# Driverless pallet stacker

**Who and why**
- Small factories and stores that carry pallets along the same few routes all day and want staff off this work.
- Routes change several times a year. The customer's own people must be able to move them.

**Job**
- Pick up, carry and stack 1,500 kg, centred 600 mm from the fork face, with 2,900 mm of lift.
- Travel at 1 m/s or more; lift a full load at 70 mm/s or more.
- Six hours on one charge: 12 pallets an hour, each carried 60 m and lifted to the top.
- One person changes the battery without a hoist.
- A worker on foot can take over, with a view of the fork tips.

**Must fit**
- Pallets 1,000 wide and 1,200 mm deep, with no boards across the bottom of the entries. Entries are 100 mm high and lie 140 to 380 mm either side of the middle.
- Truck no wider than the pallet.
- Goods lift: cabin 2,700 mm deep for truck and pallet, door 2,100 mm high, 3,000 kg for truck and load together.

**Surroundings**
- Indoors, dry, among people. Concrete with slopes to 2 %, and ramped door sills 8 mm high and 50 mm long.
- ISO 3691-4 for driverless trucks. Full load at full lift must stand on a 6 % sideways slope, as in the stacking test.

**Business**
- 100 trucks a year.
- Works cost at most 25,000 dollars.
- Built by a small truck maker with sheet-metal, welding and turning shops. There is no money for press dies or injection moulds.

**Design reasoning**

## Keeping the load between the wheels

The lift's 3,000 kg leaves 1,500 kg for the truck, which rules out a counterbalanced one. With the load 850 mm ahead of its front axle and its own weight 800 mm behind, it needs 1,500 × 850 / 800 = 1,600 kg just to balance. Legs outside the pallet would make the truck wider than the pallet.

So two legs run under the forks and stay on the floor beneath the pallet, which its open bottom allows. The load axle is 672 mm ahead of the fork face, so the load's centre falls 72 mm inside the 1,522 mm wheelbase. The load axle takes 1,500 × 1,450 / 1,522 = 1,430 kg of the payload. With the truck's share I estimate 8.8 kN a leg.

The forks are 180 wide, 680 over both and 89 high when down. That leaves a leg 50 mm of height. A solid S355 bar of 120 × 50 sees 8,800 × 770 / 50,000 = 136 MPa at the toe of its gusset. A box of 8 mm plate in the same space would bend 1.4 times as much, and bending costs tipping margin.

Each fork is a folded 6 mm channel. Its heel carries 7.36 kN × 600 mm. Without ribs its lower edge would see about 290 MPa; two 15 mm ribs bring that to about 105.

## Lifting 2,900 mm under a 2,100 mm door

A single-stage mast would stand over 3 m tall. I use two stages: cylinders push the inner mast up 1,450 mm, and two leaf chains double that at the carriage.

One central cylinder would stand in the worker's view. Two cylinders stand outboard of the columns instead, and a clear guard covers the opening.

Chains and load tilt the carriage with 14.7 kN × 920 mm. Its rollers are 338 mm apart, so the payload alone puts 14,700 × 920 / 338 / 2 = 20 kN on each. The stroke leaves no room for wider spacing. The chains pull 128 mm behind the cylinders, which takes about a quarter of the moment off the inner mast.

## Rods that must not buckle

The payload counts twice at the cylinders: 29.4 kN, and about 34 with the moving steel. Two 45 mm bores have 3,181 mm², so that is 10.7 MPa. The relief valve opens at 13.

At full lift the strut from the barrel's clip to the top tie is 1,680 mm long. Taken as pinned at both ends and as 40 mm rod throughout, it buckles at π² × 210,000 × 125,664 / 1,680² = 92 kN, against 20.7 kN at the relief: a factor of 4.5. I ask for 3.5, and a 36 mm rod gives 2.9. The pack's 7.7 l/min raises the forks at 80 mm/s. That takes 34 kN × 0.04 m/s = 1.4 kW of its 2.2.

## One wheel that drives and steers

Fully laden on a 2 % slope, with rolling drag of another 2 %, the truck needs 1,000 N, or 115 N m at the 230 mm wheel. A 1.5 kW motor through 28:1 gives 135 N m continuously, 400 at peak, and 1.16 m/s. The sill ramps ask for about 1.9 kN, or 220 N m.

Turning the wheel on the spot takes about 0.7 × 10,300 N × 0.070 m / 4 = 126 N m, even with the truck's whole weight on it. The servo, at 250:1, gives 190. The motor stands still on the drive plate while the gearbox turns below it on a slewing bearing, so no motor cable twists.

Two sprung casters flank the wheel. They yield 12.5 mm, so the drive wheel keeps at least 3.8 kN on the floor over a sill. Beyond that, two skids 20 mm above the floor limit the lean.

## Finding the way, and finding people

A laser scanner with its mapping software is among the dearest things I could buy, and moving a route would need a specialist. The cost aim decides for a camera that follows a painted line. It looks down from a box 135 mm deep behind the truck.

The truck normally travels box first. Three safety radars look out through the plastic of hood and box, and one guards 1 m behind the box. Stopping in 0.7 m from 1.16 m/s takes 0.96 m/s² if braking starts at once. Each 0.1 s of response uses up 0.12 m, so the delays of radar, relay and brake have still to be added. No field guards the forks, so the safety relay holds that direction to 0.3 m/s.

## Taking over by hand

A cab would add some 500 mm and overrun the lift's 2,700. A tiller does the job from the floor. It only turns a sensor, as the servo steers. A spring raises it when released, and travel stops with it upright or fully down. I take a 500 N pull at the grip, which puts 3.5 kN on the upper of its two 6205 bearings.

A folding platform stands stowed behind the hood. Nobody rides on it. Two stays on it steady the camera box.

## Energy for six hours

A full lift takes 36 s at about 3.1 kW, or 31 Wh. Travel adds about 17 Wh and the electronics 8. Twelve pallets an hour use about 670 Wh. Twelve 240 Ah cells hold 5.8 kWh, of which I use 80 %: 6.9 hours.

The cells stand in one row across the truck. The tray rolls out through a side door on seven rollers, so about 200 kg moves with some 60 N.

## Shapes for a hundred trucks a year

- Body, mast and forks are cut plate, folded sheet and sawn channel, welded. Weld bevels are ground where the legs' moment enters the columns.
- Hood and battery lid are vacuum-formed ABS, which needs only cheap forming tools. The hood comes off its tool rearwards, so its rear recess flares.
- Small covers with awkward shapes are printed in PA12.
- Wheel gearbox, motors, power pack, mast rollers, casters, controllers and sensors are bought.

## Putting it together and opening it again

The carriage runs into the inner mast from below, then the low tie is screwed on. Both go down into the outer mast, where the cylinders already stand. Eight M12 screws join mast and body. The drive is built on its plate and lowered in whole.

The hood slides on from the rear with the tiller in place, through a slot that the display pod closes. Mast leads part at sockets in the front wall. Shims over the casters come out as the drive tyre wears.

## Check against the brief

- **1,500 kg at 600 mm, 2,900 mm lift:** the lift is met, twice 1,450 mm. The load isn't shown yet: bending of the mast and fatigue of the welds at gusset toes and fork heels must be worked out before the load test.
- **Pallet entries:** met; forks lie 160 to 340 mm off the middle, within 140 to 380, and 89 high, under 100.
- **Width:** met, 866 mm over the door latch against 1,000.
- **Lift cabin:** met, 2,443 mm with the pallet.
- **Lift door:** met, 1,877 mm with the mast down and 1,927 with the forks raised 100 to carry a pallet.
- **3,000 kg together:** about 2,550 on an estimated 1,050 kg truck; to be weighed.
- **Lift speed:** met by calculation, 80 mm/s against 70.
- **Travel speed:** met box first by calculation, 1.16 m/s against 1; missed forks first, where automatic travel is held to 0.3 m/s. A carried pallet would hide a field on that side, so the buyer must answer before release: is 0.3 m/s enough if the truck goes forks first only for the last 2 m to a pallet or stack, about 7 s, and for some 2.7 m into or out of the lift, 9 s, with room to turn before or after?
- **Six hours:** 6.9 estimated with new cells; to be tested. Aged to 80 % of capacity, their usual end of life, they would give 5.5, a miss: larger cells or earlier replacement must be settled with the buyer.
- **Slopes and sills:** enough torque; grip to be tested.
- **6 % sideways:** I estimate 6.8 %. This is the thinnest margin and needs a tilt table.
- **ISO 3691-4:** not shown yet; performance levels of the safety functions to be worked out, and radars, speed limit and stopping distance to be tested.
- **Battery change:** missed so far. One person can roll the tray out, but only onto a trolley whose rollers stand 187 mm above the floor, level with the truck's, and the model that follows has none. If the trolley drifted off, some 200 kg would drop at that person's feet, so it must lock to the truck, stop the tray at its far end and latch it there before being wheeled away. That lock, the stop with its latch, and a base that doesn't tip under the battery have still to be worked out. The trolley must be supplied, and the change tested with one person, before release; its price belongs in the costing.
- **Takeover on foot:** met by layout; the view of the fork tips is to be tested.
- **Movable routes:** the customer's people can repaint the line; how they set stops and lift heights is still to be designed.
- **Cost:** not costed; parts and hours must be priced against the 25,000 dollars. The painted line, bought drive and absence of dies serve it.

Weak spots: the close-set rollers press hard on their tracks. The contact pressure under their crowned treads must be worked out for S355, with harder tracks or larger rollers if it is too high, and track wear needs an endurance test. Forks-first travel is slow, which the buyer has yet to accept. The camera box must come off and the platform swing down before the hood can be removed.

design.py (build123d, millimetres) builds the pieces and their assembly, and ends with product, the parts list, where each made piece names the folder of its shop programs. Its other words: bodies: what moves as one, the first standing still; joins: how the copies of a body hold; joints: a tree, each at 0 in the pose drawn; stops: copies that meet at the end of a range; couples: gears, screws, belts and cables; rolls: how it runs on the floor; springs: their two ends; cables: drawn only; order: each copy with the way it comes from, and how far; show: about six seconds of the product at work; along: threaded on before the wire is fixed; carries: the load of its use; yearly: how many are made in a year; spec: the ratings, loads, sizes and flows of such a product; drives: what moves each axis; tools: tool points with their payload; unit: two parts of one bought reducer or screw; tolerances: datums, sizes and fits that matter, by piece. Part 1 of 5:

FILE: design.py
"""Driverless pallet stacker: 1,500 kg, 2,900 mm of lift, guided along a floor line. x across, y towards the fork tips, z up."""
import functools
import math

from build123d import *


X, Y, Z = Vector(1, 0, 0), Vector(0, 1, 0), Vector(0, 0, 1)
SIDES = (-1, 1)
CUT = Mode.SUBTRACT
PITCH = {3: 0.5, 4: 0.7, 5: 0.8, 6: 1.0, 8: 1.25, 10: 1.5, 12: 1.75, 16: 2.0}
CLEAR = {3: 3.4, 4: 4.5, 5: 5.5, 6: 6.6, 8: 9, 10: 11, 12: 13.5, 16: 17.5}
CENTRE_HOLE = (2, 3.46)  # radius and depth, 60 degrees
EDGE_BREAK = 0.5  # ground off the cut edges that a hand meets, before welding and coating

# Body
HALF, PANEL_T, REAR, CORNER_R = 425, 5, -735, 120
INSIDE = HALF - PANEL_T
SKIRT_LOW, SKIRT_TOP = 35, 290
PANEL_ARCH = [(0, 852), (-140, 896), (-345, 912)]
PANEL_FALL = [(-440, 600), (-470, SKIRT_TOP)]
SKIRT_HOLE, SKIRT_HOLE_D = (-376, 165), 24
DOOR_Y, DOOR_W, DOOR_LOW, DOOR_TOP, DOOR_GAP = -158, 288, 185, 737, 1.5
VENT_L, VENT_W, VENT_Z, VENT_STEP, VENT_APART = 76, 8, 626, 27, 132
HAND_HOLE, HAND_HOLE_Z, LATCH_Z, LATCH_HOLE, LATCH_FLATS = (82, 38), 551, 695, 22, 20
WALL_Y, WALL_T = -47, 4  # front wall of the battery bay
BULK_Y, BULK_T, BULK_TOP, SHOULDER_Z = -305, 10, 880, 838  # bulkhead
BAY_Y = BULK_Y - BULK_T
SKID_X, SKID_LOW = (335, 395), 20  # the bulkhead's two anti-tip skids
FLOOR_Z, FLOOR_T, DECK_Z, DECK_T, DECK_HOLE = 144, 8, 200, 12, 300
FLOOR_TOP = FLOOR_Z + FLOOR_T
RAIL_X, RAIL_T, RAIL_END = 160, 25, -690  # drive rails
BLOCK_W, BLOCK_D, BLOCK_L, BLOCK_Z, BLOCK_SCREWS = 30, 45, 100, (126, 790), (-25, 25)  # mast blocks
HOSE_Y, HOSE_Z, HOSE_HOLE, HOSE_X, DECK_WAY_Y, LEAD_HOLE, PLUG_WAY, SOCKET_HOLE = -24, 118, 40, 330, -385, 24, 32, 16.3
POWER_HOLE, SIGNAL_HOLE, BOX_LEAD = (-150, 790), (165, 857), (100, 250)  # cable ways
MAST_SOCKETS = {"carriage": (130, 740), "limit switch": (130, 700), "height encoder": (95, 66)}  # in the front wall, where the mast parts from the body

# Hood and battery lid
HOOD_X, HOOD_TAIL_X, HOOD_REAR, HOOD_R, HOOD_LOW = 415.5, 408, -730, 100, 292
CREST_Y, CREST_Z, HOOD_CROWN, LID_CROWN, EDGE_R = -270, 946, 2800, 600, 55
SEAM_Y, SEAM_GAP, LID_FRONT, LID_LOW = -324, 2, -24, 846
HOOD_T, LID_T = 3.0, 3.7
BEAD_OUT, BEAD_TOP = 4, 334
NICHE_X, NICHE_TOP, NICHE_DEEP = 252, 774, 12
POCKET_X, POCKET_Y, POCKET_Z, POCKET_R = 280, -650, 892, 36
LID_SCREW_X, LID_SCREW_Y = 226, CREST_Y - 10
CROWN_SCREWS = [(s * 330, -420) for s in SIDES]
KEY_AT, STOP_AT, SWITCH_HOLE = (-112, -440), (205, -375), 22.5
POD_X, POD_Y, POD_W, POD_L, POD_TILT, POD_TOP = 14, -388, 110, 70, 20, 980

# Mast
MAST_Y, CHANNEL_D, CHANNEL_W, CHANNEL_T = 78, 120, 55, 15
MAST_BACK, MAST_FRONT = MAST_Y - CHANNEL_D / 2, MAST_Y + CHANNEL_D / 2
COLUMN_X, INNER_X, COLUMN_TOP, INNER_LOW, INNER_TOP, RAIL_TOP = 335, 275, 1833, 30, 1835, 1875
STROKE = 1450
TIE_T, TIE_X, TIE_BACK, TIE_WRAP = 30, 387, -135, 14
CROSS_LOW, CROSS_TOP, CROSS_X, CROSS_Y, CROSS_CHAMFER, CROSS_T, CROSS_BEND = 1570, 1772, 331, -135, 50, 8, 18
CUTOUT_LOW, CUTOUT_X, HOOK_HOLE, HOOK_HOLE_Z = 1615, (172, 214), 24, 1742
SHELF_Z, SHELF_T, SHELF_FRONT, KNEE_T = 1572, 25, -40, 25
COLLAR_T, COLLAR_W, COLLAR_BACK, ROD_ROOM = 25, 14, 12, 3
EAR_T, EAR_X = 20, (300, 419)
EAR_SCREW_X = INSIDE - BLOCK_W / 2
GUARD_X, GUARD_Z, GUARD_H, GUARD_Y, GUARD_T = 314, 1244, 636, -46, 5
LUG_Z, LUG_X, LUG_SCREW_X = [960 + 190 * k for k in range(4)], 326, 302
# The cylinders push in the plane of the rollers and the chains pull behind it, which takes a quarter of the load's moment off the inner mast. The rollers stand as far apart
# as the stroke allows: at the rated load 16.8 kN on a column's track and 20.9 on an inner rail's. Their treads are crowned, so that a flange may tilt without an edge bearing.
MAST_ROLLER_Z, CARRIAGE_ROLLER_Z = (72, 367), (72, 410)
ROLLER_D, ROLLER_W, TREAD_W, TREAD_FROM, TREAD_CROWN = 89.6, 27, 36, -3, 2000
HEAD_PAD_Z, HEAD_PAD_D, HEAD_PAD_PEG, HEAD_PAD_PLAY = 1790, 14, 8, 0.5
STUB_SPIGOT, STUB_D, STUB_COLLAR, STUB_END, PAD_T, SHIM_T = 25, 35, 9, 41, 2.7, 1
CHAIN_X, SHEAVE_Y, SHEAVE_Z, SHEAVE_R, CHAIN_D = 212.5, -50, 1762, 50, 15
CHAIN_REAR, CHAIN_FRONT, LEAD_X = SHEAVE_Y - SHEAVE_R, SHEAVE_Y + SHEAVE_R, 191
CHEEK_X, HANGER_X, CHEEK_T = 195, 235, 20
RAM_X, RAM_Y, BORE, TUBE_D, ROD_D, NECK_D, CLIP_Z = 368, MAST_Y, 45, 55, 40, 60, 1593
RAM_D, RAM_FOOT, PISTON_L, RAM_PIN, RAM_PIN_X = 56, 80, 45, 6, 20

# Legs, forks and carriage
FORK_X, FORK_W, FORK_L, FORK_TOP, FORK_LOW, FORK_T, FORK_BEND = 250, 180, 1150, 89, 20, 6, 14
HEEL_Y, LOAD_AXLE, WINDOW, TIP_T = 320, 992, (110, 215), 25
PAYLOAD, LOAD_CENTRE = 1500, 600  # kg, and how far ahead of the fork face
PLATE_T, PLATE_TOP, HOOP_TOP, HOOP_R, HOOP_BAR = 60, 280, 535, 80, (10, 40)
LEG_LOW, LEG_T, LEG_W, PRONG_W, LEG_SLOT, LEG_END = 26, 50, 120, 150, 100, 1080
LEG_INSIDE, LEG_OUTSIDE, LEG_HEEL, GUSSET_T, GUSSET_TOP = 140, 400, 222, 50, 300  # a leg's foot
LEG_TOP, PIVOT_Z = LEG_LOW + LEG_T, LEG_LOW + LEG_T / 2
LOAD_D, LOAD_W, TANDEM, ROCKER_T, ROCKER_X, AXLE_D = 80, 70, 55, 10, 39, 20
ANCHOR_BAR_Z, ANCHOR_BAR_T, PALLET_EYE_Z, WIRE_AT = 160, 25, 130, (0, 60)

# Drive
STEER_Y, WHEEL_D, WHEEL_W, WHEEL_PCD = -530, 230, 70, 90
AXLE_Z, BOX_TOP, RING_T, SLEW_T, DRIVE_T = WHEEL_D / 2, 268, 22, 30, 20
SLEW_Z = BOX_TOP + RING_T
DRIVE_Z = SLEW_Z + SLEW_T
DRIVE_TOP = DRIVE_Z + DRIVE_T
MODULE, RING_TEETH, PINION_TEETH, BACKLASH = 3, 85, 17, 0.15
GEAR_CENTRES = MODULE * (RING_TEETH + PINION_TEETH) / 2
SERVO_ANGLE, SENSOR_ANGLE = 45, 135
RING_PCD, SLEW_PCD, MOTOR_PCD, SERVO_PCD, SENSOR_PCD = 216, 150, 184, 84, 68
DRIVE_SCREWS = [(s * (RAIL_X + RAIL_T / 2), y) for s in SIDES for y in (-125, 0, 125)]
IDLER_X, HELICAL_RATIO, BEVEL_RATIO = 65, 4, 7
STEER_RANGE, DOG_R = 90, 126
CASTER_X, CASTER_Y, CASTER_D, CASTER_W, CASTER_TRAIL, CASTER_HOLES = 303, -560, 150, 58, 35, (105, 80)
CASTER_H, CASTER_SHIM, CASTER_PIVOT, CASTER_SWING, CASTER_SPRING = 195, 2.5, -55, 8, (-95, -40, 135)
PUMP_X, PUMP_Z, PUMP_HOLES = -290, 550, (164, 36)

# Tiller
TABLE_TOP, TABLE_T = POCKET_Z - HOOD_T, 8
PEDESTAL_D, PEDESTAL_TOP, PEDESTAL_PCD, SPINDLE_D, SPINDLE_PCD = 85, 995, 112, 25, 58
FLANGE_D, FLANGE_T, FLANGE_PCD = 250, 11, 200
HUB_D, HUB_Z, HUB_T = 140, 1011, 19
ARM_W, ARM_T, ARM_BEND, ARM_REAR, ARM_FRONT, ARM_TOP = 66, 4, 4, -595, (-503, -533), 1315
PITCH_Y, PITCH_Z, PITCH_PIN = ARM_REAR + 30, HUB_Z + HUB_T + 30, 16
HEAD_Y, HEAD_TILT, GRIP_Z, GRIP_D = (ARM_REAR + ARM_FRONT[1]) / 2, 29, 194, 30

# Platform and camera box
STEP_X, STEP_TOP, STEP_Y, STEP_TUBE, STEP_R, STEP_T = 227, 749, -752, 32, 70, 3
STEP_WINDOW, STEP_WINDOW_Z = (118, 40), 706
STEP_PIVOT_Z, STEP_LOCK_Z, STEP_TAIL, STEP_PIN, STEP_BORE = DECK_Z - STEP_TUBE / 2, 274, 60, 16, 16.2
STEP_LOW = STEP_PIVOT_Z - STEP_TAIL
STAY_Z, STAY_H, STAY_T, STAY_SCREWS, STAY_PAD = 326, 60, 3, (-22, 22), (-38, -16)
BOX_X, BOX_NECK, BOX_LOW, BOX_SHOULDER, BOX_HIGH, BOX_FRONT, BOX_BACK = 240, 115, 55, 390, 600, -774, -909
BOX_T, ANGLE_W, ANGLE_T = 2, 25, 5
BOX_SOCKET, SOCKET_OUT = (150, 270), (22, 17)  # the camera's on the right and the radar's on the left, beside the camera's view
BOX_Y = (BOX_FRONT + BOX_BACK) / 2

# Safety radars, which look out through the plastic of the hood's rear corners and of the box's face
RADAR, RADAR_SCREWS, RADAR_Z, BOX_RADAR_Z = (80, 70, 35), (-20, 20), 390, 350
RADAR_AT, RADAR_TURN, RADAR_POST = (342, -664), 45, (60, 6)

# Battery and controls
CELL, CELLS, TRAY_T, TRAY_H = (65, 198, 402), 12, 4, 420  # DIN 3PzS cells
TRAY_L, TRAY_W, BATTERY_Y = CELLS * CELL[0] + 3 + 2 * TRAY_T, CELL[1] + 3, (BULK_Y + WALL_Y - WALL_T) / 2
BATTERY_X = INSIDE - TRAY_L / 2
TRAY_Z, TRAY_EAR = DOOR_LOW + 2, (55, 490)
BED_D, BED_L, BED_AXLE, BED_RAIL_T, BED_ROLLERS = 30, 200, 10, 5, [120 * k - 340 for k in range(7)]
BED_Z = TRAY_Z - BED_D / 2
KEEPER_X, KEEPER_SCREWS = INSIDE - TRAY_L - 18, (-40, 40)
PANEL_PLATE_T, UNIT_EAR = 8, 14
PANEL_FACE = BAY_Y - PANEL_PLATE_T
UNITS = {  # x, z, width, height, depth on the controller plate
    "Minus bar": (-135, 670, 56, 70, 28), "Fuse block": (-45, 640, 90, 130, 35), "Main contactor": (35, 505, 70, 90, 66), "Pump contactor": (-135, 540, 56, 76, 58),
    "Converter": (-50, 425, 100, 60, 35), "Steering driver": (185, 460, 100, 130, 36), "Traction controller": (315, 500, 150, 180, 60), "Safety relay": (222, 650, 80, 90, 70),
    "Computer": (290, 765, 150, 100, 50), "Radio": (175, 770, 50, 80, 28), "Horn": (300, 650, 60, 60, 32)}
PLUG = (-340, 690, 70, 100, 34)  # the battery plug, likewise, on the front of the bulkhead behind the door
BOARD_AT, BOARD, BOARD_LIFT, BOARD_T = (92, 650), (150, 100), 8, 1.6
BOARD_HOLES = [(x, y) for x in (-70, 0, 70) for y in (-45, 45)]
PLUG_PITCH = {"VH": 3.96, "Mini-Fit": 4.2, "Micro-Fit": 3}
BOARD_PLUGS = {  # place, series, rows and columns. All latch; only the loads behind the safety relay have Mini-Fit plugs, and only the four on the CAN, whose pins agree, are alike
    "supply": (-62, -36, "VH", 1, 2), "main contactor": (-46, -36, "Mini-Fit", 2, 2), "pump contactor": (-33, -36, "Mini-Fit", 2, 1), "lowering valve": (-18, -36, "Mini-Fit", 2, 3),
    "horn": (-1, -36, "Micro-Fit", 1, 2), "safety relay": (18, -36, "Micro-Fit", 2, 5), "drives": (39, -36, "Micro-Fit", 2, 3), "steering encoder": (57, -36, "Micro-Fit", 2, 3),
    "steering switches": (-58, 36, "Micro-Fit", 2, 2), "limit switch": (-42, 36, "Micro-Fit", 1, 3), "carriage": (-22, 36, "Micro-Fit", 1, 5), "tiller sensor": (0, 36, "Micro-Fit", 1, 4),
    "tiller": (20, 36, "Micro-Fit", 2, 3), "height encoder": (38, 36, "Micro-Fit", 2, 3), "computer": (57, 36, "Micro-Fit", 2, 4)}
COVER, COVER_T = (158, 108, 27), 2
COVER_SCREWS = [(BOARD_AT[0], BOARD_AT[1] + s * (COVER[1] + UNIT_EAR) / 2) for s in SIDES]
BOARD_SCREWS = [(BOARD_AT[0] + x, BOARD_AT[1] + y) for x, y in BOARD_HOLES]


def at(x=0, y=0, z=0, up=Z, along=None):
    """A place whose z axis points along up."""
    return Plane((x, y, z), x_dir=along or (Y if abs(Vector(up).X) > 0.99 else X), z_dir=up).location


def side(x):
    """For a plate drawn in (y, z): it stands from x towards +x."""
    return Plane.YZ.offset(x).location


def pair(x, t):
    """The two places of such a plate, t thick, from x outwards on both sides."""
    return [side(-x - t), side(x)]


def across(y):
    """For a plate drawn in (x, z): it stands from y towards the rear."""
    return Plane.XZ.offset(-y).location


def ring(pcd, count, start=0):
    return [polar(pcd / 2, start + 360 * k / count) for k in range(count)]


def polar(r, angle):
    return r * math.cos(math.radians(angle)), r * math.sin(math.radians(angle))


def grid(w, h, x=0, y=0):
    return [(x + i * w / 2, y + j * h / 2) for i in SIDES for j in SIDES]


def outline(*corners, on=Plane.XY):
    """A closed outline; a corner with a third value is rounded to that radius."""
    with BuildSketch(on) as shape:
        Polygon(*[c[:2] for c in corners], align=None)
        for c in corners:
            if len(c) > 2:
                fillet(shape.vertices().sort_by_distance((c[0], c[1], 0))[0], c[2])
    return shape.sketch


def both(*corners, on=Plane.XY):
    """An outline that is symmetric about x = 0, from its right half."""
    return outline(*corners, *[(-c[0], *c[1:]) for c in corners[::-1] if c[0]], on=on)


def turned(*corners):
    """The half section (radius, z) of a round piece."""
    return outline(*corners, on=Plane.XZ)


def band(*points, t, r, on=Plane.XY):
    """The section of a bent sheet that lies to the left of these points, with the inner radius r."""
    ways = [(Vector(*b) - Vector(*a)).normalized() for a, b in zip(points, points[1:])]
    near, far = [], []
    for k, p in enumerate(points):
        a, b = ways[max(k - 1, 0)], ways[min(k, len(ways) - 1)]
        turn = a.cross(b).Z
        q = Vector(*p) + Vector(-a.Y - b.Y, a.X + b.X) * (t / (1 + a.dot(b)))
        radii = () if abs(turn) < 1e-6 else (r + t, r) if turn > 0 else (r, r + t)
        near.append((*p, *radii[:1]))
        far.append((q.X, q.Y, *radii[1:]))
    return outline(*near, *far[::-1], on=on)


def block(x0, x1, y0, y1, z0, z1, r=0, mode=Mode.ADD):
    """A block of the piece in hand, its upright edges rounded to r."""
    shape = outline(*[(x, y, r) if r else (x, y) for x, y in ((x0, y0), (x1, y0), (x1, y1), (x0, y1))], on=Plane.XY.offset(z0))
    extrude(shape, z1 - z0, dir=Z, mode=mode)


def boss(d, points, length, way=Z, mode=Mode.ADD):
    """Cylinders of the piece in hand, from these points along way."""
    with Locations(*[at(*p, up=way) for p in points]):
        Cylinder(d / 2, length, align=(Align.CENTER, Align.CENTER, Align.MIN), mode=mode)


def holes(d, points, depth, way=Z):
    boss(d, points, depth, way, CUT)


def blind(m, points, depth, way=Z, pitch=None, deep=None):
    """Blind tapped holes: thread to depth, the tap drill three pitches further, then its point."""
    core, deep = (m - (pitch or PITCH[m])) / 2, deep or depth + 3 * PITCH[m]
    with BuildPart() as tool:
        revolve(turned((0, 0), (m / 2, 0), (m / 2, depth), (core, depth), (core, deep), (0, deep + 0.6 * core)), Axis.Z)
    with Locations(*[at(*p, up=way) for p in points]):
        add(tool.part, mode=CUT)


def drilled(d, points, depth, way=Z):
    """Blind holes that end in the drill's point."""
    with BuildPart() as tool:
        revolve(turned((0, 0), (d / 2, 0), (d / 2, depth), (0, depth + 0.3 * d)), Axis.Z)
    with Locations(*[at(*p, up=way) for p in points]):
        add(tool.part, mode=CUT)


def countersinks(m, points, way):
    """Seats for ISO 10642 heads, 90 degrees."""
    with Locations(*[at(*p, up=way) for p in points]):
        Cone(1.13 * m, m / 2, 0.63 * m, align=(Align.CENTER, Align.CENTER, Align.MIN), mode=CUT)


def lead_in(d, points, way=-Z, c=0.5):
    """A chamfer at the mouth of holes that go in along way."""
    with Locations(*[at(*p, up=way) for p in points]):
        Cone(d / 2 + c, d / 2, c, align=(Align.CENTER, Align.CENTER, Align.MIN), mode=CUT)


def cut_edges(plate):
    """The cut edges of both faces of a flat plate, or of both ends of a sawn bar: outline and openings, but not round holes."""
    faces = plate.faces().sort_by(Axis.Z)
    return [edge for face in (faces[0], faces[-1]) for wire in face.wires() if len(wire.edges()) > 1 for edge in wire.edges()]


def deburred(blank, edges=cut_edges):
    """A blank with these of its edges broken."""
    with BuildPart() as part:
        add(blank)
        chamfer(edges(part.part), EDGE_BREAK)
    return part.part


def hexagon(flats, z0, z1, mode=Mode.ADD):
    extrude(outline(*ring(flats / math.cos(math.pi / 6), 6), on=Plane.XY.offset(z0)), z1 - z0, dir=Z, mode=mode)


def lifted(points, z):
    return [(*p, z) for p in points]


# ---- Hood, lid and what stands on them

def crown_z(y):
    """Height of the covers' top at y."""
    r = HOOD_CROWN if y < CREST_Y else LID_CROWN
    return CREST_Z - r + math.sqrt(r * r - (y - CREST_Y) ** 2)


def on_hood(x, y, lift=0.0):
    """A place on the hood's top, square to it."""
    up = Vector(0, y - CREST_Y, crown_z(y) - CREST_Z + HOOD_CROWN).normalized()
    return at(*(Vector(x, y, crown_z(y)) + up * lift), up=up)


def crown(radius, wall):
    """All that lies under one of the two arcs of the top, less a wall."""
    return Solid.make_cylinder(radius - wall, 4 * HALF, Plane((-2 * HALF, CREST_Y, CREST_Z - radius), x_dir=-Z, z_dir=X))


def hood_plan(inset, z):
    lean = (HOOD_X - HOOD_TAIL_X) / (SEAM_Y - HOOD_REAR)
    return both((HOOD_TAIL_X - inset, HOOD_REAR + inset, HOOD_R - inset), (HOOD_X - inset + 20 * lean, SEAM_Y + 20), on=Plane.XY.offset(z))


@functools.cache
def hood_body(wall):
    """The hood as a solid; less its wall it is the forming tool, which draws out forwards."""
    low = HOOD_LOW - 20
    with BuildPart() as pocket:
        r = POCKET_R + wall
        extrude(outline((-r - 10, -110), (r + 10, -110), (r - 3, r, r - 4), (3 - r, r, r - 4), on=Plane.XY.offset(-wall)), 80)
        fillet(pocket.faces().sort_by(Axis.Z)[0].edges().sort_by(Axis.Y)[1:], 12 + wall)
    with BuildPart() as bead:
        extrude(hood_plan(wall - BEAD_OUT, low), BEAD_TOP - wall - low)
        fillet(bead.faces().sort_by(Axis.Z)[-1].edges().sort_by(Axis.Y)[:-1], 16 - wall)
    with BuildPart() as niche:
        grown, flare = wall * math.tan(math.radians(22.5)), 2 * NICHE_DEEP
        rims = [(NICHE_X + grown + out, NICHE_TOP + grown + out, STEP_R + 24 + grown + out, HOOD_REAR + NICHE_DEEP + wall - out) for out in (0, flare)]
        loft([both((x, low - 20), (x, top, r), on=Plane.XZ.offset(-y)) for x, top, r, y in rims])
        fillet([e for e in niche.faces().sort_by(Axis.Y)[-1].edges() if e.center().Z > low], 8 + wall)
    with BuildPart() as body:
        extrude(hood_plan(wall, low), CREST_Z + 10 - low)
        add(crown(HOOD_CROWN, wall), mode=Mode.INTERSECT)
        fillet(body.faces().sort_by(Axis.Z)[-1].edges().sort_by(Axis.Y)[:-1], EDGE_R - wall)
        with Locations(*[(s * POCKET_X, POCKET_Y, POCKET_Z) for s in SIDES]):
            add(pocket.part, mode=CUT)
        fillet(body.edges(Select.NEW), 11 - wall)
        add(niche.part, mode=CUT)
        fillet([e for e in body.edges(Select.NEW) if e.center().Z > low + 1], 14 - wall)
        add(bead.part - niche.part)
    return body.part


INSERT = (5, 6)  # M4 heat-set insert
FLANGE_SCREWS = [(x, STEER_Y + y) for x, y in ring(FLANGE_PCD, 4, 45)]
POD_SCREWS, POD_SEAT = [(0, -346), (0, -445)], TABLE_TOP + 52
SLOT_X = PEDESTAL_D / 2 + 2.5
HOOD_HOLES = [  # diameter, and the place where it enters
    *[(CLEAR[8], at(s * POCKET_X, POCKET_Y, POCKET_Z)) for s in SIDES], *[(CLEAR[4], on_hood(*p)) for p in FLANGE_SCREWS],
    *[(SWITCH_HOLE, on_hood(*p)) for p in (KEY_AT, STOP_AT)], *[(CLEAR[6], at(x, y, crown_z(y))) for x, y in CROWN_SCREWS]]


def pedestal_way(half, y, z):
    """Cuts a slot in the piece in hand that runs forwards from the steering axis, which lies at y."""
    holes(2 * half, [(0, y, z - 60)], 120)
    block(-half, half, y, y + 300, z - 60, z + 60, mode=CUT)


def make_hood():
    """It draws off rearwards with the tiller in place: the pedestal passes through a slot under the display pod."""
    with BuildPart() as part:
        add(hood_body(0))
        add(hood_body(HOOD_T), mode=CUT)
        split(bisect_by=Plane.XZ.offset(SEAM_GAP / 2 - SEAM_Y), keep=Keep.TOP)
        split(bisect_by=Plane.XY.offset(HOOD_LOW), keep=Keep.TOP)
        add([place * Solid.make_cylinder(d / 2, 24, Plane.XY.offset(-12)) for d, place in HOOD_HOLES], mode=CUT)
        pedestal_way(SLOT_X, STEER_Y, CREST_Z)
    return part.part


@functools.cache
def lid_body(wall):
    """The battery lid as a solid; less its wall it is the forming tool, which draws out downwards."""
    low = LID_LOW - 40
    with BuildPart() as body:
        extrude(both((HOOD_X + 3 - wall, low), (HOOD_X - 2 - wall, CREST_Z + 10), on=Plane.XZ.offset(-LID_FRONT - 20)), LID_FRONT - SEAM_Y + 40)
        add(crown(LID_CROWN, wall), mode=Mode.INTERSECT)
        fillet([e for e in body.faces().sort_by(Axis.Z)[-1].edges() if abs(e.center().X) > 100], EDGE_R - wall)
    return body.part


def make_lid():
    with BuildPart() as part:
        add(lid_body(0))
        add(lid_body(LID_T), mode=CUT)
        block(-HALF, HALF, SEAM_Y + SEAM_GAP / 2, LID_FRONT, LID_LOW, CREST_Z + 10, mode=Mode.INTERSECT)
        holes(CLEAR[6], [(s * LID_SCREW_X, LID_SCREW_Y, CREST_Z - 20) for s in SIDES], 30)
    return part.part


def make_trim_flange():
    """Closes the hood round the pedestal. Its origin lies on the steering axis, in the hood's top."""
    tilt, collar = on_hood(0, STEER_Y).orientation, PEDESTAL_D / 2 + 4
    with BuildPart() as hollow:
        revolve(turned((collar, -6), (FLANGE_D / 2 - 3, -6), (FLANGE_D / 2 - 3, FLANGE_T - 5.5, 2), (collar, FLANGE_T - 2.5)), Axis.Z)
        block(-collar, collar, 0, FLANGE_D, -6, FLANGE_T, mode=CUT)  # the collar's wall runs on along both sides of the slot
    with BuildPart() as disc:
        revolve(turned((0, -6), (FLANGE_D / 2, -6), (FLANGE_D / 2, FLANGE_T - 3, 5), (PEDESTAL_D / 2 + 12, FLANGE_T), (0, FLANGE_T)), Axis.Z)
        add(hollow.part, mode=CUT)
        boss(14, lifted(ring(FLANGE_PCD, 4, 45), -6), FLANGE_T + 3)
    with BuildPart() as part:
        add(disc.part, rotation=tuple(tilt))
        with Locations((0, -STEER_Y, -crown_z(STEER_Y))):
            add(crown(HOOD_CROWN, 0), mode=CUT)
        pedestal_way(SLOT_X - 2, 0, 0)
        block(-100, 100, POD_Y - POD_L / 2 - 1 - STEER_Y, FLANGE_D, -30, 30, mode=CUT)
        with Locations(*[Pos(0, -STEER_Y, -crown_z(STEER_Y)) * on_hood(*p) for p in FLANGE_SCREWS]):
            Cylinder(INSERT[0] / 2, 2 * INSERT[1] + 2, mode=CUT)
    return part.part


POD_FACE = Location((0, 0, POD_TOP - CREST_Z), (POD_TILT, 0, 0))
SCREEN = (76, 44)


def make_display_pod():
    """A hollow wedge that turns the display towards the driver. Two tongues close the slots of hood and flange, and two legs stand on the tiller's table."""
    rear = POD_Y - POD_L / 2
    with BuildPart() as wedge:
        block(-POD_W / 2, POD_W / 2, -POD_L / 2, POD_L / 2, -12, 70, r=10)
        split(bisect_by=Plane(POD_FACE), keep=Keep.BOTTOM)
        fillet(wedge.faces().sort_by(Axis.Z)[-1].edges(), 2.5)
    with BuildPart() as room:
        block(3 - POD_W / 2, POD_W / 2 - 3, 3 - POD_L / 2, POD_L / 2 - 3, -12, 70, r=7)
        split(bisect_by=Plane(POD_FACE).offset(-3), keep=Keep.BOTTOM)
        with Locations(POD_FACE):
            Box(SCREEN[0] + 0.6, SCREEN[1] + 0.6, 10)
    with BuildPart() as part:
        for half, y0, y1, t in ((SLOT_X + 6, rear, SEAM_Y - SEAM_GAP / 2, 3), (SLOT_X - 2.5, STEER_Y + 16, rear + 5, FLANGE_T - 2)):
            with BuildPart():
                block(-half, half, y0, y1, CREST_Z - 30, CREST_Z + 30)
                add(crown(HOOD_CROWN, -t), mode=Mode.INTERSECT)
        with Locations((POD_X, POD_Y, CREST_Z)):
            add(wedge.part)
            add(room.part, mode=CUT)
        add(crown(HOOD_CROWN, -0.2), mode=CUT)
        holes(PEDESTAL_D + 1, [(0, STEER_Y, TABLE_TOP)], 100)
        for x, y in POD_SCREWS:
            boss(16, [(x, y, TABLE_TOP)], crown_z(y) + 2 - TABLE_TOP)
        holes(CLEAR[5], lifted(POD_SCREWS, TABLE_TOP), 70)
        holes(9.5, lifted(POD_SCREWS, POD_SEAT), 15)
    return part.part


def make_display():
    w, h = SCREEN[0] / 2, SCREEN[1] / 2
    with BuildPart() as part:
        block(-w - 5, w + 5, -h - 5, h + 5, 0, 3, r=4)
        block(-w, w, -h, h, -13, 0)
        block(-10, 10, -5, 5, -20, -13)
    return part.part


def make_key_switch():
    """Bought, with its key on a ring; for a panel hole of 22."""
    with BuildPart() as part:
        revolve(turned((0, -45), (10.5, -45), (10.5, -16), (11, -16), (11, 0), (14.5, 0), (14.5, 5), (12, 9), (0, 9)), Axis.Z)
        extrude(outline((-5, 9), (5, 9), (12, 20, 4), (12, 38, 8), (-12, 38, 8), (-12, 20, 4), on=Plane.XZ), 1.2, both=True)
        with Locations(at(0, -9, 24, up=X)):
            Torus(12, 1)
    return part.part


def make_stop_button():
    """Bought; for a panel hole of 22."""
    with BuildPart() as part:
        revolve(turned((0, -45), (10.5, -45), (10.5, -16), (11, -16), (11, 0), (15, 0), (15, 8), (10, 8), (10, 15), (20, 15), (20, 24, 4), (0, 28)), Axis.Z)
    return part.part


def make_star_knob():
    with BuildPart() as part:
        boss(32, [(0, 0, 11)], 12)
        holes(10, lifted(ring(37, 7), 11), 12)
        boss(15, [(0, 0, 0)], 11)
        boss(8, [(0, 0, 0)], 16, -Z)
    return part.part


def make_switch_nut():
    with BuildPart() as part:
        hexagon(28, 0, 5)
        holes(22, [(0, 0, 0)], 5)
    return part.part


def make_latch_housing():
    """Bought quarter-turn latch, for a hole of 22.5 with flats; z points out of the door."""
    with BuildPart() as part:
        block(-42, 42, -17, 17, 0, 4, r=8)
        boss(LATCH_HOLE, [(0, 0, -16)], 16)
        for s in SIDES:
            block(s * LATCH_FLATS / 2, s * LATCH_HOLE, -12, 12, -16, 0, mode=CUT)
        holes(12.2, [(0, 0, -16)], 20)
    return part.part


def make_latch_handle():
    with BuildPart() as part:
        block(-32, 32, -9, 9, 4.2, 16, r=6)
        fillet(part.faces().sort_by(Axis.Z)[-1].edges(), 3)
        boss(12, [(0, 0, -16.2)], 20.4)
        block(-4, 4, -4, 4, -19, -16.2)
        holes(5, [(0, 0, -19)], 12)
    return part.part


CAM_T = 3


def make_latch_cam():
    """Cranked, so that it bears on the inside of the panel. Its tip is a ramp of 15 degrees that finds the panel with the door 4 ajar, and draws it shut."""
    flat, under, ramp = DOOR_TOP - LATCH_Z + 9, -PANEL_T - CAM_T, polar(20, -15)
    with BuildPart() as part:
        extrude(band((-11, -19.2), (19, -19.2), (34, under), (flat, under), (flat + ramp[0], under + ramp[1]), t=CAM_T, r=3, on=Plane.YZ), 10, both=True)
        block(-4.1, 4.1, -4.1, 4.1, -20, -15, mode=CUT)
    return part.part


# ---- Body: one weldment. Plates that stand across the truck are drawn in (x, z), those along it in (y, z).

BRACKET_SCREWS = [(211, 86), (241, 86)]


@functools.cache
def side_panel():
    """The right side with its half of the skirt, rolled from one blank."""
    with BuildPart() as part:
        extrude(band((0, REAR), (HALF, REAR), (HALF, 0), t=PANEL_T, r=CORNER_R - PANEL_T, on=Plane.XY.offset(SKIRT_LOW)), SKIRT_TOP - SKIRT_LOW, dir=Z)
        with BuildSketch(Plane.YZ.offset(INSIDE)) as wing:
            with BuildLine():
                Polyline(PANEL_FALL[-1], (0, SKIRT_TOP), PANEL_ARCH[0])
                ThreePointArc(*PANEL_ARCH)
                ThreePointArc(PANEL_ARCH[-1], *PANEL_FALL)
            make_face()
            fillet(wing.vertices().sort_by_distance((*PANEL_ARCH[-1], 0))[0], 55)
        extrude(amount=PANEL_T, dir=X)
        holes(SKIRT_HOLE_D, [(INSIDE, *SKIRT_HOLE)], PANEL_T, X)
        holes(CLEAR[8], [(x, REAR, z) for x, z in BRACKET_SCREWS], PANEL_T, Y)
        holes(PLUG_WAY, [(BOX_LEAD[0], REAR, BOX_LEAD[1])], PANEL_T, Y)
        slot = STEP_TUBE / 2 + 1  # lets a tail of the platform swing in
        extrude(outline(*[(STEP_X + x, z, 3) for x, z in ((-slot, STEP_LOW - 7), (slot, STEP_LOW - 7), (slot, DECK_Z + 3), (-slot, DECK_Z + 3))], on=Plane.XZ.offset(-REAR)), PANEL_T, dir=Y, mode=CUT)
    return part.part


def panel_edges(panel):
    """The cut edges of both skins, but for the round holes and the butt seam in the middle of the skirt."""
    skins = [face for face in panel.faces() if face.area > (SKIRT_TOP - SKIRT_LOW) * CORNER_R]
    edges = [edge for face in skins for wire in face.wires() if len(wire.edges()) > 1 for edge in wire.edges()]
    return [edge for edge in edges if edges.count(edge) == 1 and abs(edge.center().X) > 1]


def make_right_panel():
    return deburred(side_panel(), panel_edges)  # the far side is the near one without a door


def door_outline(gap, on=Plane.XY):
    w = DOOR_W / 2 - gap
    return outline(*[(DOOR_Y + y, z, 6) for y, z in ((-w, DOOR_LOW), (w, DOOR_LOW), (w, DOOR_TOP - gap), (-w, DOOR_TOP - gap))], on=on)


def left_panel_blank():
    with BuildPart() as part:
        add(side_panel().mirror(Plane.YZ))
        extrude(door_outline(0, Plane.YZ.offset(-HALF)), PANEL_T, dir=X, mode=CUT)
    return part.part


def make_left_panel():
    return deburred(left_panel_blank(), panel_edges)


def door_blank():
    with BuildPart() as part:
        extrude(door_outline(DOOR_GAP), PANEL_T)
        with BuildSketch():
            with Locations((DOOR_Y, VENT_Z)), GridLocations(VENT_APART, VENT_STEP, 2, 3):
                SlotOverall(VENT_L, VENT_W)
            with Locations((DOOR_Y, HAND_HOLE_Z)):
                RectangleRounded(*HAND_HOLE, 15)
        extrude(amount=PANEL_T, mode=CUT)
        with BuildSketch(), Locations((DOOR_Y, LATCH_Z)):
            Circle(LATCH_HOLE / 2 + 0.25)
            Rectangle(LATCH_FLATS + 0.3, 2 * LATCH_HOLE, mode=Mode.INTERSECT)  # two flats keep the latch from turning
        extrude(amount=PANEL_T, mode=CUT)
    return part.part


def make_door():
    return deburred(door_blank())


def make_door_tongue():
    """Hooks behind the sill. When the unlatched door leans out 12 degrees, its end meets the battery floor and holds it there."""
    with BuildPart() as part:
        block(DOOR_Y - 90, DOOR_Y + 90, FLOOR_Z + 2, DOOR_LOW + 32, 0, WALL_T, r=5)
    return part.part


DOOR_PADS, PAD_SQUEEZED = (655, 705), 2.4


def make_door_stop():
    """Behind the rear edge of the door, above the battery's way. The latch draws the door onto its two rubber pads."""
    with BuildPart() as part:
        block(BULK_Y, BULK_Y + 17, DOOR_PADS[0] - 20, DOOR_PADS[1] + 20, 0, FLOOR_T)
    return part.part


def front_wall_blank():
    top = crown_z(WALL_Y) - LID_T - 3
    with BuildPart() as part:
        extrude(both((INSIDE, SKIRT_LOW), (INSIDE, SHOULDER_Z), (INSIDE - 18, SHOULDER_Z), (INSIDE - 50, top - 6), (INSIDE - 70, top)), WALL_T)
        holes(16.5, [(0, HOSE_Z, 0)], WALL_T)
        holes(SOCKET_HOLE, lifted(MAST_SOCKETS.values(), 0), WALL_T)
    return part.part


def make_front_wall():
    return deburred(front_wall_blank())


TABLE_SCREWS, BULKHEAD_WAYS = grid(180, 90, 0, 800), [(-HOSE_X, HOSE_Z), (HOSE_X, HOSE_Z), POWER_HOLE]
PLUG_SCREWS = [(PLUG[0], PLUG[1] + s * (PLUG[3] + UNIT_EAR) / 2) for s in SIDES]
PANEL_SCREWS = [(-175, 385), (385, 385), (-175, 705), (385, 690), (385, 822), (140, 822)]


def bulkhead_blank():
    (inner, outer), drop = SKID_X, SKIRT_LOW - SKID_LOW
    skid = [(inner - drop, SKIRT_LOW), (inner, SKID_LOW, 8), (outer, SKID_LOW, 8), (outer + drop, SKIRT_LOW)]
    with BuildPart() as part:
        extrude(both(*skid, (INSIDE, SKIRT_LOW), (INSIDE, SHOULDER_Z), (INSIDE - 15, SHOULDER_Z), (INSIDE - 15, BULK_TOP, 10)), BULK_T)
        holes(HOSE_HOLE, lifted(BULKHEAD_WAYS, 0), BULK_T)
        holes(PLUG_WAY, [(*SIGNAL_HOLE, 0)], BULK_T)
        holes(10, lifted(TABLE_SCREWS, 0), BULK_T)
        holes(8, lifted(grid(*PUMP_HOLES, PUMP_X, PUMP_Z), 0), BULK_T)
        holes(6, lifted(PANEL_SCREWS, 0), BULK_T)
        holes(5, lifted(PLUG_SCREWS, 0), BULK_T)
    return part.part


def make_bulkhead():
    return deburred(bulkhead_blank())


def make_battery_floor():
    """Its open edge catches the door's tongue."""
    with BuildPart() as part:
        block(12 - INSIDE, INSIDE, BULK_Y, WALL_Y - WALL_T, 0, FLOOR_T)
        holes(10, [(KEEPER_X, BATTERY_Y + y, 0) for y in KEEPER_SCREWS], FLOOR_T)
        holes(30, [(s * 200, BATTERY_Y, 0) for s in SIDES], FLOOR_T)  # drains
    return part.part


def make_deck():
    with BuildPart() as part:
        extrude(both((INSIDE, REAR + PANEL_T, CORNER_R - PANEL_T), (INSIDE, BAY_Y)), DECK_T)
        holes(DECK_HOLE, [(0, STEER_Y, 0)], DECK_T)
        holes(HOSE_HOLE, [(s * HOSE_X, DECK_WAY_Y, 0) for s in SIDES], DECK_T)
        holes(10, [p for s in SIDES for p in lifted(grid(*CASTER_HOLES, s * CASTER_X, CASTER_Y), 0)], DECK_T)
    return part.part


def make_drive_rail():
    low = DECK_Z + DECK_T
    with BuildPart() as part:
        extrude(outline((BAY_Y, low), (BAY_Y, DRIVE_Z), (RAIL_END, DRIVE_Z, 8), (RAIL_END, low)), RAIL_T)
        blind(12, [(STEER_Y + y, DRIVE_Z, RAIL_T / 2) for x, y in DRIVE_SCREWS if x > 0], 24, -Y)
    return part.part


def make_mast_block():
    with BuildPart() as part:
        Box(BLOCK_W, BLOCK_D, BLOCK_L)
        blind(12, [(0, BLOCK_D / 2, z) for z in BLOCK_SCREWS], 24, -Y)
    return part.part


def make_radar_post():
    """Stands on the deck; drawn about the radar's middle."""
    (w, t), low = RADAR_POST, DECK_Z + DECK_T - RADAR_Z
    with BuildPart() as part:
        extrude(both((w / 2, low), (w / 2, RADAR[1] / 2 - 5, 6)), -t, dir=Z)
        holes(CLEAR[4], [(x, 0, 0) for x in RADAR_SCREWS], t, -Z)
    return part.part


LID_BRACKET_T, CLINCH = 4, {5: (6.4, 8.7, 2), 6: (8.7, 11, 4)}  # hole, body and height of self-clinching nuts


def make_lid_bracket():
    """Welded to the front of the bulkhead; z = 0 carries the lid's rubber pad."""
    with BuildPart() as part:
        extrude(band((LID_SCREW_Y + 16, 0), (BULK_Y, 0), (BULK_Y, -95), t=LID_BRACKET_T, r=5, on=Plane.YZ), 20, both=True)
        holes(CLINCH[6][0], [(0, LID_SCREW_Y, 0)], LID_BRACKET_T, -Z)
    return part.part


STEP_LUG_T = 15


def make_step_lug():
    """Carries the platform's hinge and the screw that keeps it stowed."""
    with BuildPart() as part:
        extrude(outline((REAR, STEP_PIVOT_Z - 40), (REAR, SKIRT_TOP - 2), (STEP_Y - 18, SKIRT_TOP - 2, 8), (STEP_Y - 18, STEP_PIVOT_Z - 20, 12)), STEP_LUG_T)
        holes(STEP_BORE, [(STEP_Y, STEP_PIVOT_Z, 0)], STEP_LUG_T)
        holes(8, [(STEP_Y, STEP_LOCK_Z, 0)], STEP_LUG_T)
    return part.part


SKIRT_PAD_T = 12


def make_skirt_pad():
    """Welded inside the skirt, it gives the screws of a box bracket their thread."""
    with BuildPart() as part:
        block(-45, 45, -25, 25, 0, SKIRT_PAD_T, r=6)
        holes(8, [(x - sum(FOOT_X) / 2, 0, 0) for x, z in BRACKET_SCREWS], SKIRT_PAD_T)
    return part.part


# ---- Rider platform, folded up. The camera box stands in its way, so nobody rides on it and two screws keep it stowed.
# With the box off it is let down on two shoulder screws to free the hood: its tails swing in through the skirt and stop it level against the deck's underside.

def make_step_frame():
    with BuildPart() as part:
        with BuildLine(Plane.XZ):
            FilletPolyline((-STEP_X, STEP_LOW), (-STEP_X, STEP_TOP), (STEP_X, STEP_TOP), (STEP_X, STEP_LOW), radius=STEP_R)
        with BuildSketch(Plane.XY.offset(STEP_LOW)), Locations((-STEP_X, 0)):
            Circle(STEP_TUBE / 2)
            Circle(STEP_TUBE / 2 - STEP_T, mode=CUT)
        sweep()
        holes(STEP_BORE, [(-HALF, 0, STEP_PIVOT_Z)], 2 * HALF, X)
        holes(CLEAR[8], [(-HALF, 0, STEP_LOCK_Z)], 2 * HALF, X)
        for s in SIDES:
            holes(4, [(s * STEP_X, 0, STAY_Z + z) for z in STAY_SCREWS], STEP_TUBE, s * X)
    return part.part


PLUG_D, PLUG_ENDS = 25.8, (-4, STEP_LOCK_Z + 16 - STEP_LOW)

def make_step_plug():
    """Welded into each end of the frame, so that hinge and screw bear on solid steel. z = 0 is the tube's end."""
    with BuildPart() as part:
        r, (low, top) = PLUG_D / 2, PLUG_ENDS
        revolve(turned((0, low), (r, low), (r, top - 1), (r - 1, top), (CENTRE_HOLE[0], top), (0, top - CENTRE_HOLE[1])), Axis.Z)
        for d, z in ((STEP_BORE, STEP_PIVOT_Z), (CLEAR[8], STEP_LOCK_Z)):
            holes(d, [(-PLUG_D, 0, z - STEP_LOW)], 2 * PLUG_D, X)
    return part.part


def make_box_stay():
    """Screwed to a side of the platform, it steadies the box's side by a rubber pad. Drawn about its screws."""
    with BuildPart() as part:
        block(STAY_PAD[0] - 12, 12, -STAY_H / 2, STAY_H / 2, 0, STAY_T, r=3)
        holes(CLEAR[4], [(0, z, 0) for z in STAY_SCREWS], STAY_T)
    return part.part


def make_shoulder_screw():
    """ISO 7379, 16 x 50 with a thread of M12"""
    with BuildPart() as part:
        revolve(turned((0, -68), (6, -68), (6, -50), (STEP_PIN / 2, -50), (STEP_PIN / 2, 0), (12, 0), (12, 10), (11, 11), (0, 11)), Axis.Z)
        socket(12, 11)
    return part.part


def step_outline(inset):
    return both((STEP_X + 2 - inset, SKIRT_TOP + 12 + inset), (STEP_X + 2 - inset, STEP_TOP + 2 - inset, STEP_R + 2 - inset))


def step_skin_blank():
    with BuildPart() as part:
        extrude(step_outline(0), STEP_T)
        block(-STEP_WINDOW[0] / 2, STEP_WINDOW[0] / 2, STEP_WINDOW_Z - STEP_WINDOW[1] / 2, STEP_WINDOW_Z + STEP_WINDOW[1] / 2, 0, STEP_T, r=2, mode=CUT)
    return part.part


def make_step_skin():
    return deburred(step_skin_blank())


def make_step_deck():
    """The black mat shows through its window."""
    with BuildPart() as part:
        extrude(step_outline(0), STEP_T)
        block(-STEP_WINDOW[0] / 2 - 30, STEP_WINDOW[0] / 2 + 30, STEP_WINDOW_Z - STEP_WINDOW[1] / 2 - 15, STEP_WINDOW_Z + STEP_WINDOW[1] / 2 + 5, 0, STEP_T, r=5, mode=CUT)
    return part.part


MAT_T = 5


def make_step_mat():
    with BuildPart() as part:
        extrude(step_outline(6), MAT_T)
    return part.part


# ---- Camera box: flat panels on aluminium angle

SLOPE = Vector(BOX_NECK - BOX_X, 0, BOX_HIGH - BOX_SHOULDER)
BOX_DEEP = BOX_FRONT - BOX_BACK
POST_L, RAFTER_L, SILL_L = BOX_SHOULDER - BOX_LOW - 14, round(SLOPE.length) - 28, 2 * (BOX_X - BOX_T - ANGLE_W) - 2
ANGLE_HOLE = 14  # from the heel
FACE_HOLES, EDGE_HOLES = {POST_L: (-140, 0, 140), RAFTER_L: (-92, 0, 92)}, {POST_L: (-115, 115), RAFTER_L: (-92, 0, 92)}
SILL_HOLES, SILL_FEET = (-150, 0, 150), (-196, 196)


def angle_places(length):
    """The four places of a post or rafter: its first leg lies behind a face panel, its second behind a side."""
    way = Z if length == POST_L else SLOPE.normalized()
    middle = Vector(BOX_X, 0, (BOX_LOW + BOX_SHOULDER) / 2 - 5) if length == POST_L else Vector(BOX_X, 0, BOX_SHOULDER) + SLOPE / 2
    inward = way.cross(Y)
    places = []
    for s in SIDES:
        heel, first = [Vector(s * v.X, 0, v.Z) for v in (middle + inward * BOX_T, inward)]
        for y, second in ((BOX_BACK + BOX_T, Y), (BOX_FRONT - BOX_T, -Y)):
            places.append(at(*(heel + Y * y), up=first.cross(second), along=first))
    return places


def face_screws():
    """(x, z) of the screws in a face panel."""
    spots = [(place * Pos(ANGLE_HOLE, 0, z)).position for length in FACE_HOLES for place in angle_places(length)[::2] for z in FACE_HOLES[length]]
    return [(p.X, p.Z) for p in spots] + [(x, BOX_LOW + ANGLE_HOLE + 3) for x in SILL_HOLES] + [(x, BOX_HIGH - BOX_T - ANGLE_HOLE) for x in HEAD_HOLES]


def edge_screws():
    """Places of the screws in the sides, z pointing out."""
    return [place * at(-BOX_T, ANGLE_HOLE, z, up=-X) for length in EDGE_HOLES for place in angle_places(length) for z in EDGE_HOLES[length]]


def angle_bar(length, first, second, second_d=4):
    with BuildPart() as part:
        extrude(outline((0, 0), (ANGLE_W, 0), (ANGLE_W, ANGLE_T), (ANGLE_T, ANGLE_T), (ANGLE_T, ANGLE_W), (0, ANGLE_W)), length / 2, both=True)
        holes(4, [(first[1], 0, z) for z in first[0]], ANGLE_T, Y)
        holes(second_d, [(0, ANGLE_HOLE, z) for z in second], ANGLE_T, X)
    return part.part


def make_box_post():
    return angle_bar(POST_L, (FACE_HOLES[POST_L], ANGLE_HOLE), EDGE_HOLES[POST_L])


def make_box_rafter():
    return angle_bar(RAFTER_L, (FACE_HOLES[RAFTER_L], ANGLE_HOLE), EDGE_HOLES[RAFTER_L])


def make_box_sill():
    return angle_bar(SILL_L, (SILL_HOLES, ANGLE_HOLE + 3), SILL_FEET, CLINCH[5][0])


HEAD_L, HEAD_HOLES, TOP_HOLES = 170, (-60, 0, 60), (-40, 40)


def make_box_head():
    return angle_bar(HEAD_L, (HEAD_HOLES, ANGLE_HOLE), TOP_HOLES)


def make_box_face():
    """Matt ABS, through which the radar looks. The bright sill shows below it."""
    with BuildPart() as part:
        extrude(both((BOX_X, BOX_LOW + 10), (BOX_X, BOX_SHOULDER, 4), (BOX_NECK, BOX_HIGH)), BOX_T)
        holes(CLEAR[4], lifted(face_screws(), 0), BOX_T)
    return part.part


def make_box_front():
    with BuildPart() as part:
        add(make_box_face())
        holes(SOCKET_HOLE, [(s * BOX_SOCKET[0], BOX_SOCKET[1], 0) for s in SIDES], BOX_T)
        holes(CLEAR[4], [(x, BOX_RADAR_Z, 0) for x in RADAR_SCREWS], BOX_T)
    return part.part


def make_box_side():
    """The right side and shoulder, drawn about its middle plane."""
    top = Vector(BOX_X, 0, BOX_SHOULDER) + SLOPE.normalized() * (SLOPE.length - 3)
    with BuildPart() as part:
        extrude(band((BOX_X, BOX_LOW), (BOX_X, BOX_SHOULDER), (top.X, top.Z), t=BOX_T, r=2, on=Plane.XZ), BOX_DEEP / 2 - BOX_T, both=True)
        with Locations(*[Pos(0, -BOX_Y) * p for p in edge_screws() if p.position.X > 0]):
            Cylinder(CLEAR[4] / 2, 3 * BOX_T, mode=CUT)
    return part.part


TRIM_W, TRIM_T = 32, 1.5


def box_trim_blank():
    """The bright strip on each rear corner."""
    with BuildPart() as part:
        block(-POST_L / 2 - 2, POST_L / 2 + 2, -BOX_T, TRIM_W - BOX_T, 0, TRIM_T, r=1)
        holes(CLEAR[4], [(z, ANGLE_HOLE, 0) for z in EDGE_HOLES[POST_L]], TRIM_T)
    return part.part


def trim_edges(strip):
    """The rim of its outer face; the other lies on the box."""
    return strip.faces().sort_by(Axis.Z)[-1].outer_wire().edges()


def make_box_trim():
    return deburred(box_trim_blank(), trim_edges)


TOP_T, TOP_LEAD_X, CAMERA_HOLES = 4, 76, 22


def make_box_top():
    """Opal: the light inside shows through it. The camera hangs from it."""
    with BuildPart() as part:
        block(6 - BOX_NECK, BOX_NECK - 6, BOX_T + 0.5 - BOX_DEEP / 2, BOX_DEEP / 2 - BOX_T - 0.5, 0, TOP_T, r=2)
        holes(CLEAR[4], lifted(grid(TOP_HOLES[1] * 2, BOX_DEEP - 2 * BOX_T - 2 * ANGLE_HOLE), 0), TOP_T)
        holes(CLEAR[4], [(0, s * CAMERA_HOLES, 0) for s in SIDES], TOP_T)
        holes(16, [(0, 0, 0)], TOP_T)
        holes(LEAD_HOLE, [(TOP_LEAD_X, 0, 0)], TOP_T)
    return part.part


FOOT_T, FOOT_X, SOLE_T, SOLE_L = 8, (186, 266), 6, BOX_DEEP + 28
FOOT_SCREW_X, FOOT_SCREW_Y, DOWEL_Y = 28, 60, 30  # from the middle of a foot


def make_box_bracket():
    """Drawn about its middle, for either side; it reaches out under a foot of the box. Two dowels in the left one put the camera back in line."""
    middle, low = sum(FOOT_X) / 2, BOX_LOW - SOLE_T - FOOT_T
    with BuildPart() as part:
        extrude(band((BOX_Y - SOLE_L / 2, low), (REAR, low), (REAR, BOX_LOW + 45), t=FOOT_T, r=1.5 * FOOT_T, on=Plane.YZ), (FOOT_X[1] - FOOT_X[0]) / 2, both=True)
        holes(CLEAR[8], [(x - middle, REAR, z) for x, z in BRACKET_SCREWS], FOOT_T, -Y)
        holes(6, lifted(grid(2 * FOOT_SCREW_X, 2 * FOOT_SCREW_Y, 0, BOX_Y), low), FOOT_T)
        holes(5.98, [(-FOOT_SCREW_X, BOX_Y + s * DOWEL_Y, low) for s in SIDES], FOOT_T)
    return part.part


def make_box_foot():
    """Screwed under the sills on the bench. It sticks out beside the box, where a driver reaches its screws from above."""
    w, sills = (FOOT_X[1] - FOOT_X[0]) / 2, [(SILL_FEET[1] - sum(FOOT_X) / 2, s * (BOX_DEEP / 2 - BOX_T - ANGLE_HOLE), 0) for s in SIDES]
    with BuildPart() as part:
        block(-w, w, -SOLE_L / 2, SOLE_L / 2, 0, SOLE_T, r=3)
        holes(CLEAR[5], sills, SOLE_T)
        countersinks(5, sills, Z)
        holes(CLEAR[6], [(FOOT_SCREW_X, s * FOOT_SCREW_Y, 0) for s in SIDES], SOLE_T)
        holes(6.1, [(FOOT_SCREW_X, s * DOWEL_Y, 0) for s in SIDES], SOLE_T)
        lead_in(6.1, [(FOOT_SCREW_X, s * DOWEL_Y, 0) for s in SIDES], Z)
    return part.part


# ---- Outer mast and legs: one weldment

def channel(length):
    """Mast channel: its back lies at x = 0 and its flanges point to +x."""
    d, inner = CHANNEL_D / 2, CHANNEL_D / 2 - CHANNEL_T
    section = outline((0, -d), (CHANNEL_W, -d), (CHANNEL_W, -inner), (CHANNEL_T, -inner), (CHANNEL_T, inner), (CHANNEL_W, inner), (CHANNEL_W, d), (0, d))
    extrude(section, length, dir=Z)


FLANGE_Y, CLIP_T, CLIP_FOOT, CLIP_THREAD = (CHANNEL_D - CHANNEL_T) / 2, 20, 10, 13
MAST_BEVEL = 12  # weld preparations of 45 degrees where a leg's moment enters its column (ISO 9692): a single bevel under the flange and a double one on the gusset


def column_blank():
    """It runs down through the leg's foot, so that the lower rollers stand just over the floor."""
    with BuildPart() as part:
        channel(COLUMN_TOP - LEG_LOW)
        seats = [(CHANNEL_W, s * FLANGE_Y, HEAD_PAD_Z - LEG_LOW) for s in SIDES]
        drilled(HEAD_PAD_PEG - 0.3, seats, 12, -X)
        holes(HEAD_PAD_PEG, seats, 11.5, -X)  # reamed for the head pads
        blind(8, [(0, s * FLANGE_Y, CLIP_Z + CLIP_T / 2 - LEG_LOW) for s in SIDES], CLIP_THREAD, X)
    return part.part


def make_column(front):
    """The front flange lies towards +y for front = 1 and towards -y for -1. Its foot is bevelled, as the seam there lies flush with the leg's underside."""
    with BuildPart() as part:
        add(column_blank())
        chamfer(part.faces().sort_by(Axis.Z)[0].edges().sort_by(lambda edge: front * edge.center().Y)[-1], MAST_BEVEL)
        add(deburred(column_blank()), mode=Mode.INTERSECT)
    return part.part


def make_head_pad():
    """Guides the inner rail sideways at the head of a column, so that the piston rods don't."""
    r, high = HEAD_PAD_PEG / 2 + 0.02, COLUMN_X - CHANNEL_W - INNER_X - HEAD_PAD_PLAY
    with BuildPart() as part:
        revolve(turned((0, -8), (r - 0.5, -8), (r, -7), (r, 0), (HEAD_PAD_D / 2, 0), (HEAD_PAD_D / 2, high - 1.5), (HEAD_PAD_D / 2 - 1.5, high), (0, high)), Axis.Z)
    return part.part


PIN_X = (LEG_SLOT + PRONG_W) / 4


def leg_blank():
    """Drawn about its own middle line, with z = 0 halfway up; the left one is the same piece turned over. Column, inner rail and cheek reach down into the notch of its foot,
    whose outer prong carries the cylinder and the lower ear."""
    w, p, s = LEG_W / 2, PRONG_W / 2, LEG_SLOT / 2
    inside, cheek, rail, back, outside = [x - FORK_X for x in (LEG_INSIDE, CHEEK_X - 4, INNER_X, COLUMN_X + 1.5, LEG_OUTSIDE)]
    root, waist, heel = LOAD_AXLE - TANDEM - LOAD_D / 2 - 14, HEEL_Y - PLATE_T - 24, MAST_BACK - EAR_T
    foot = [(inside, MAST_BACK + 10, 5), (cheek, MAST_BACK + 10, 5), (cheek, MAST_FRONT + 3, 12), (rail + 1, MAST_FRONT + 3), (rail + 4, MAST_FRONT), (back, MAST_FRONT), (back, heel),
            (outside, heel, 10), (outside, MAST_FRONT + 37, 40)]
    with BuildPart() as part:
        extrude(outline(*foot, (w, waist, 70), (w, root - 45, 30), (p, root - 20, 30), (p, LEG_END, 8), (s, LEG_END, 8), (s, root, 8),
                        (-s, root, 8), (-s, LEG_END, 8), (-p, LEG_END, 8), (-p, root - 20, 30), (-w, root - 45, 30), (-w, waist + 8, 80), (inside, MAST_FRONT + 30, 40)), LEG_T / 2, both=True)
        holes(AXLE_D + 0.05, [(-p, LOAD_AXLE, 0)], PRONG_W, X)
        lead_in(AXLE_D + 0.05, [(p, LOAD_AXLE, 0)], -X, 1)
        holes(5, [(PIN_X, LOAD_AXLE, -LEG_T / 2)], LEG_T)
        holes(CLEAR[12], [(RAM_X - FORK_X, RAM_Y, -LEG_T / 2)], LEG_T)
        holes(RAM_PIN, [(RAM_X - FORK_X, RAM_Y + RAM_PIN_X, -LEG_T / 2)], LEG_T)
        for way in (Z, -Z):
            countersinks(12, [(RAM_X - FORK_X, RAM_Y, -way.Z * LEG_T / 2)], way)
    return part.part


def make_leg():
    return deburred(leg_blank())


LEG_TIE_Y, LEG_TIE_W, WIRE_SCREWS = 74, 80, (-42, 42)


def leg_tie_blank():
    with BuildPart() as part:
        Box(2 * LEG_INSIDE, LEG_TIE_W, LEG_T)
        blind(5, [(x, 0, LEG_T / 2) for x in WIRE_SCREWS], 11, -Z)
    return part.part


def make_leg_tie():
    return deburred(leg_tie_blank())


def gusset_blank():
    """As wide as the column's flange, and in line with the leg. It runs out in a thin toe, which spreads the load into the leg."""
    with BuildPart() as part:
        extrude(outline((MAST_FRONT, LEG_TOP), (LEG_HEEL, LEG_TOP), (LEG_HEEL, LEG_TOP + 3), (LEG_HEEL - 32, LEG_TOP + 16, 50), (MAST_FRONT + 10, GUSSET_TOP), (MAST_FRONT, GUSSET_TOP)), GUSSET_T)
    return part.part


def make_gusset():
    """Its back is bevelled from both sides, as the flange leaves no land for fillets."""
    with BuildPart() as part:
        add(gusset_blank())
        for face, root in ((0, MAST_BEVEL), (GUSSET_T, GUSSET_T - MAST_BEVEL)):
            extrude(outline((MAST_FRONT, face), (MAST_FRONT + MAST_BEVEL, face), (MAST_FRONT, root), on=Plane.XZ), GUSSET_TOP, dir=Y, mode=CUT)
    return part.part


def make_ear():
    """Drawn about its screws. The cylinder's burst valve passes through the lower one."""
    with BuildPart() as part:
        block(EAR_X[0] - EAR_SCREW_X, EAR_X[1] - EAR_SCREW_X, -BLOCK_L / 2, BLOCK_L / 2, 0, EAR_T, r=4)
        holes(CLEAR[12], [(0, z, 0) for z in BLOCK_SCREWS], EAR_T)
        holes(28, [(RAM_X - EAR_SCREW_X, HOSE_Z - BLOCK_Z[0], 0)], EAR_T)
    return part.part
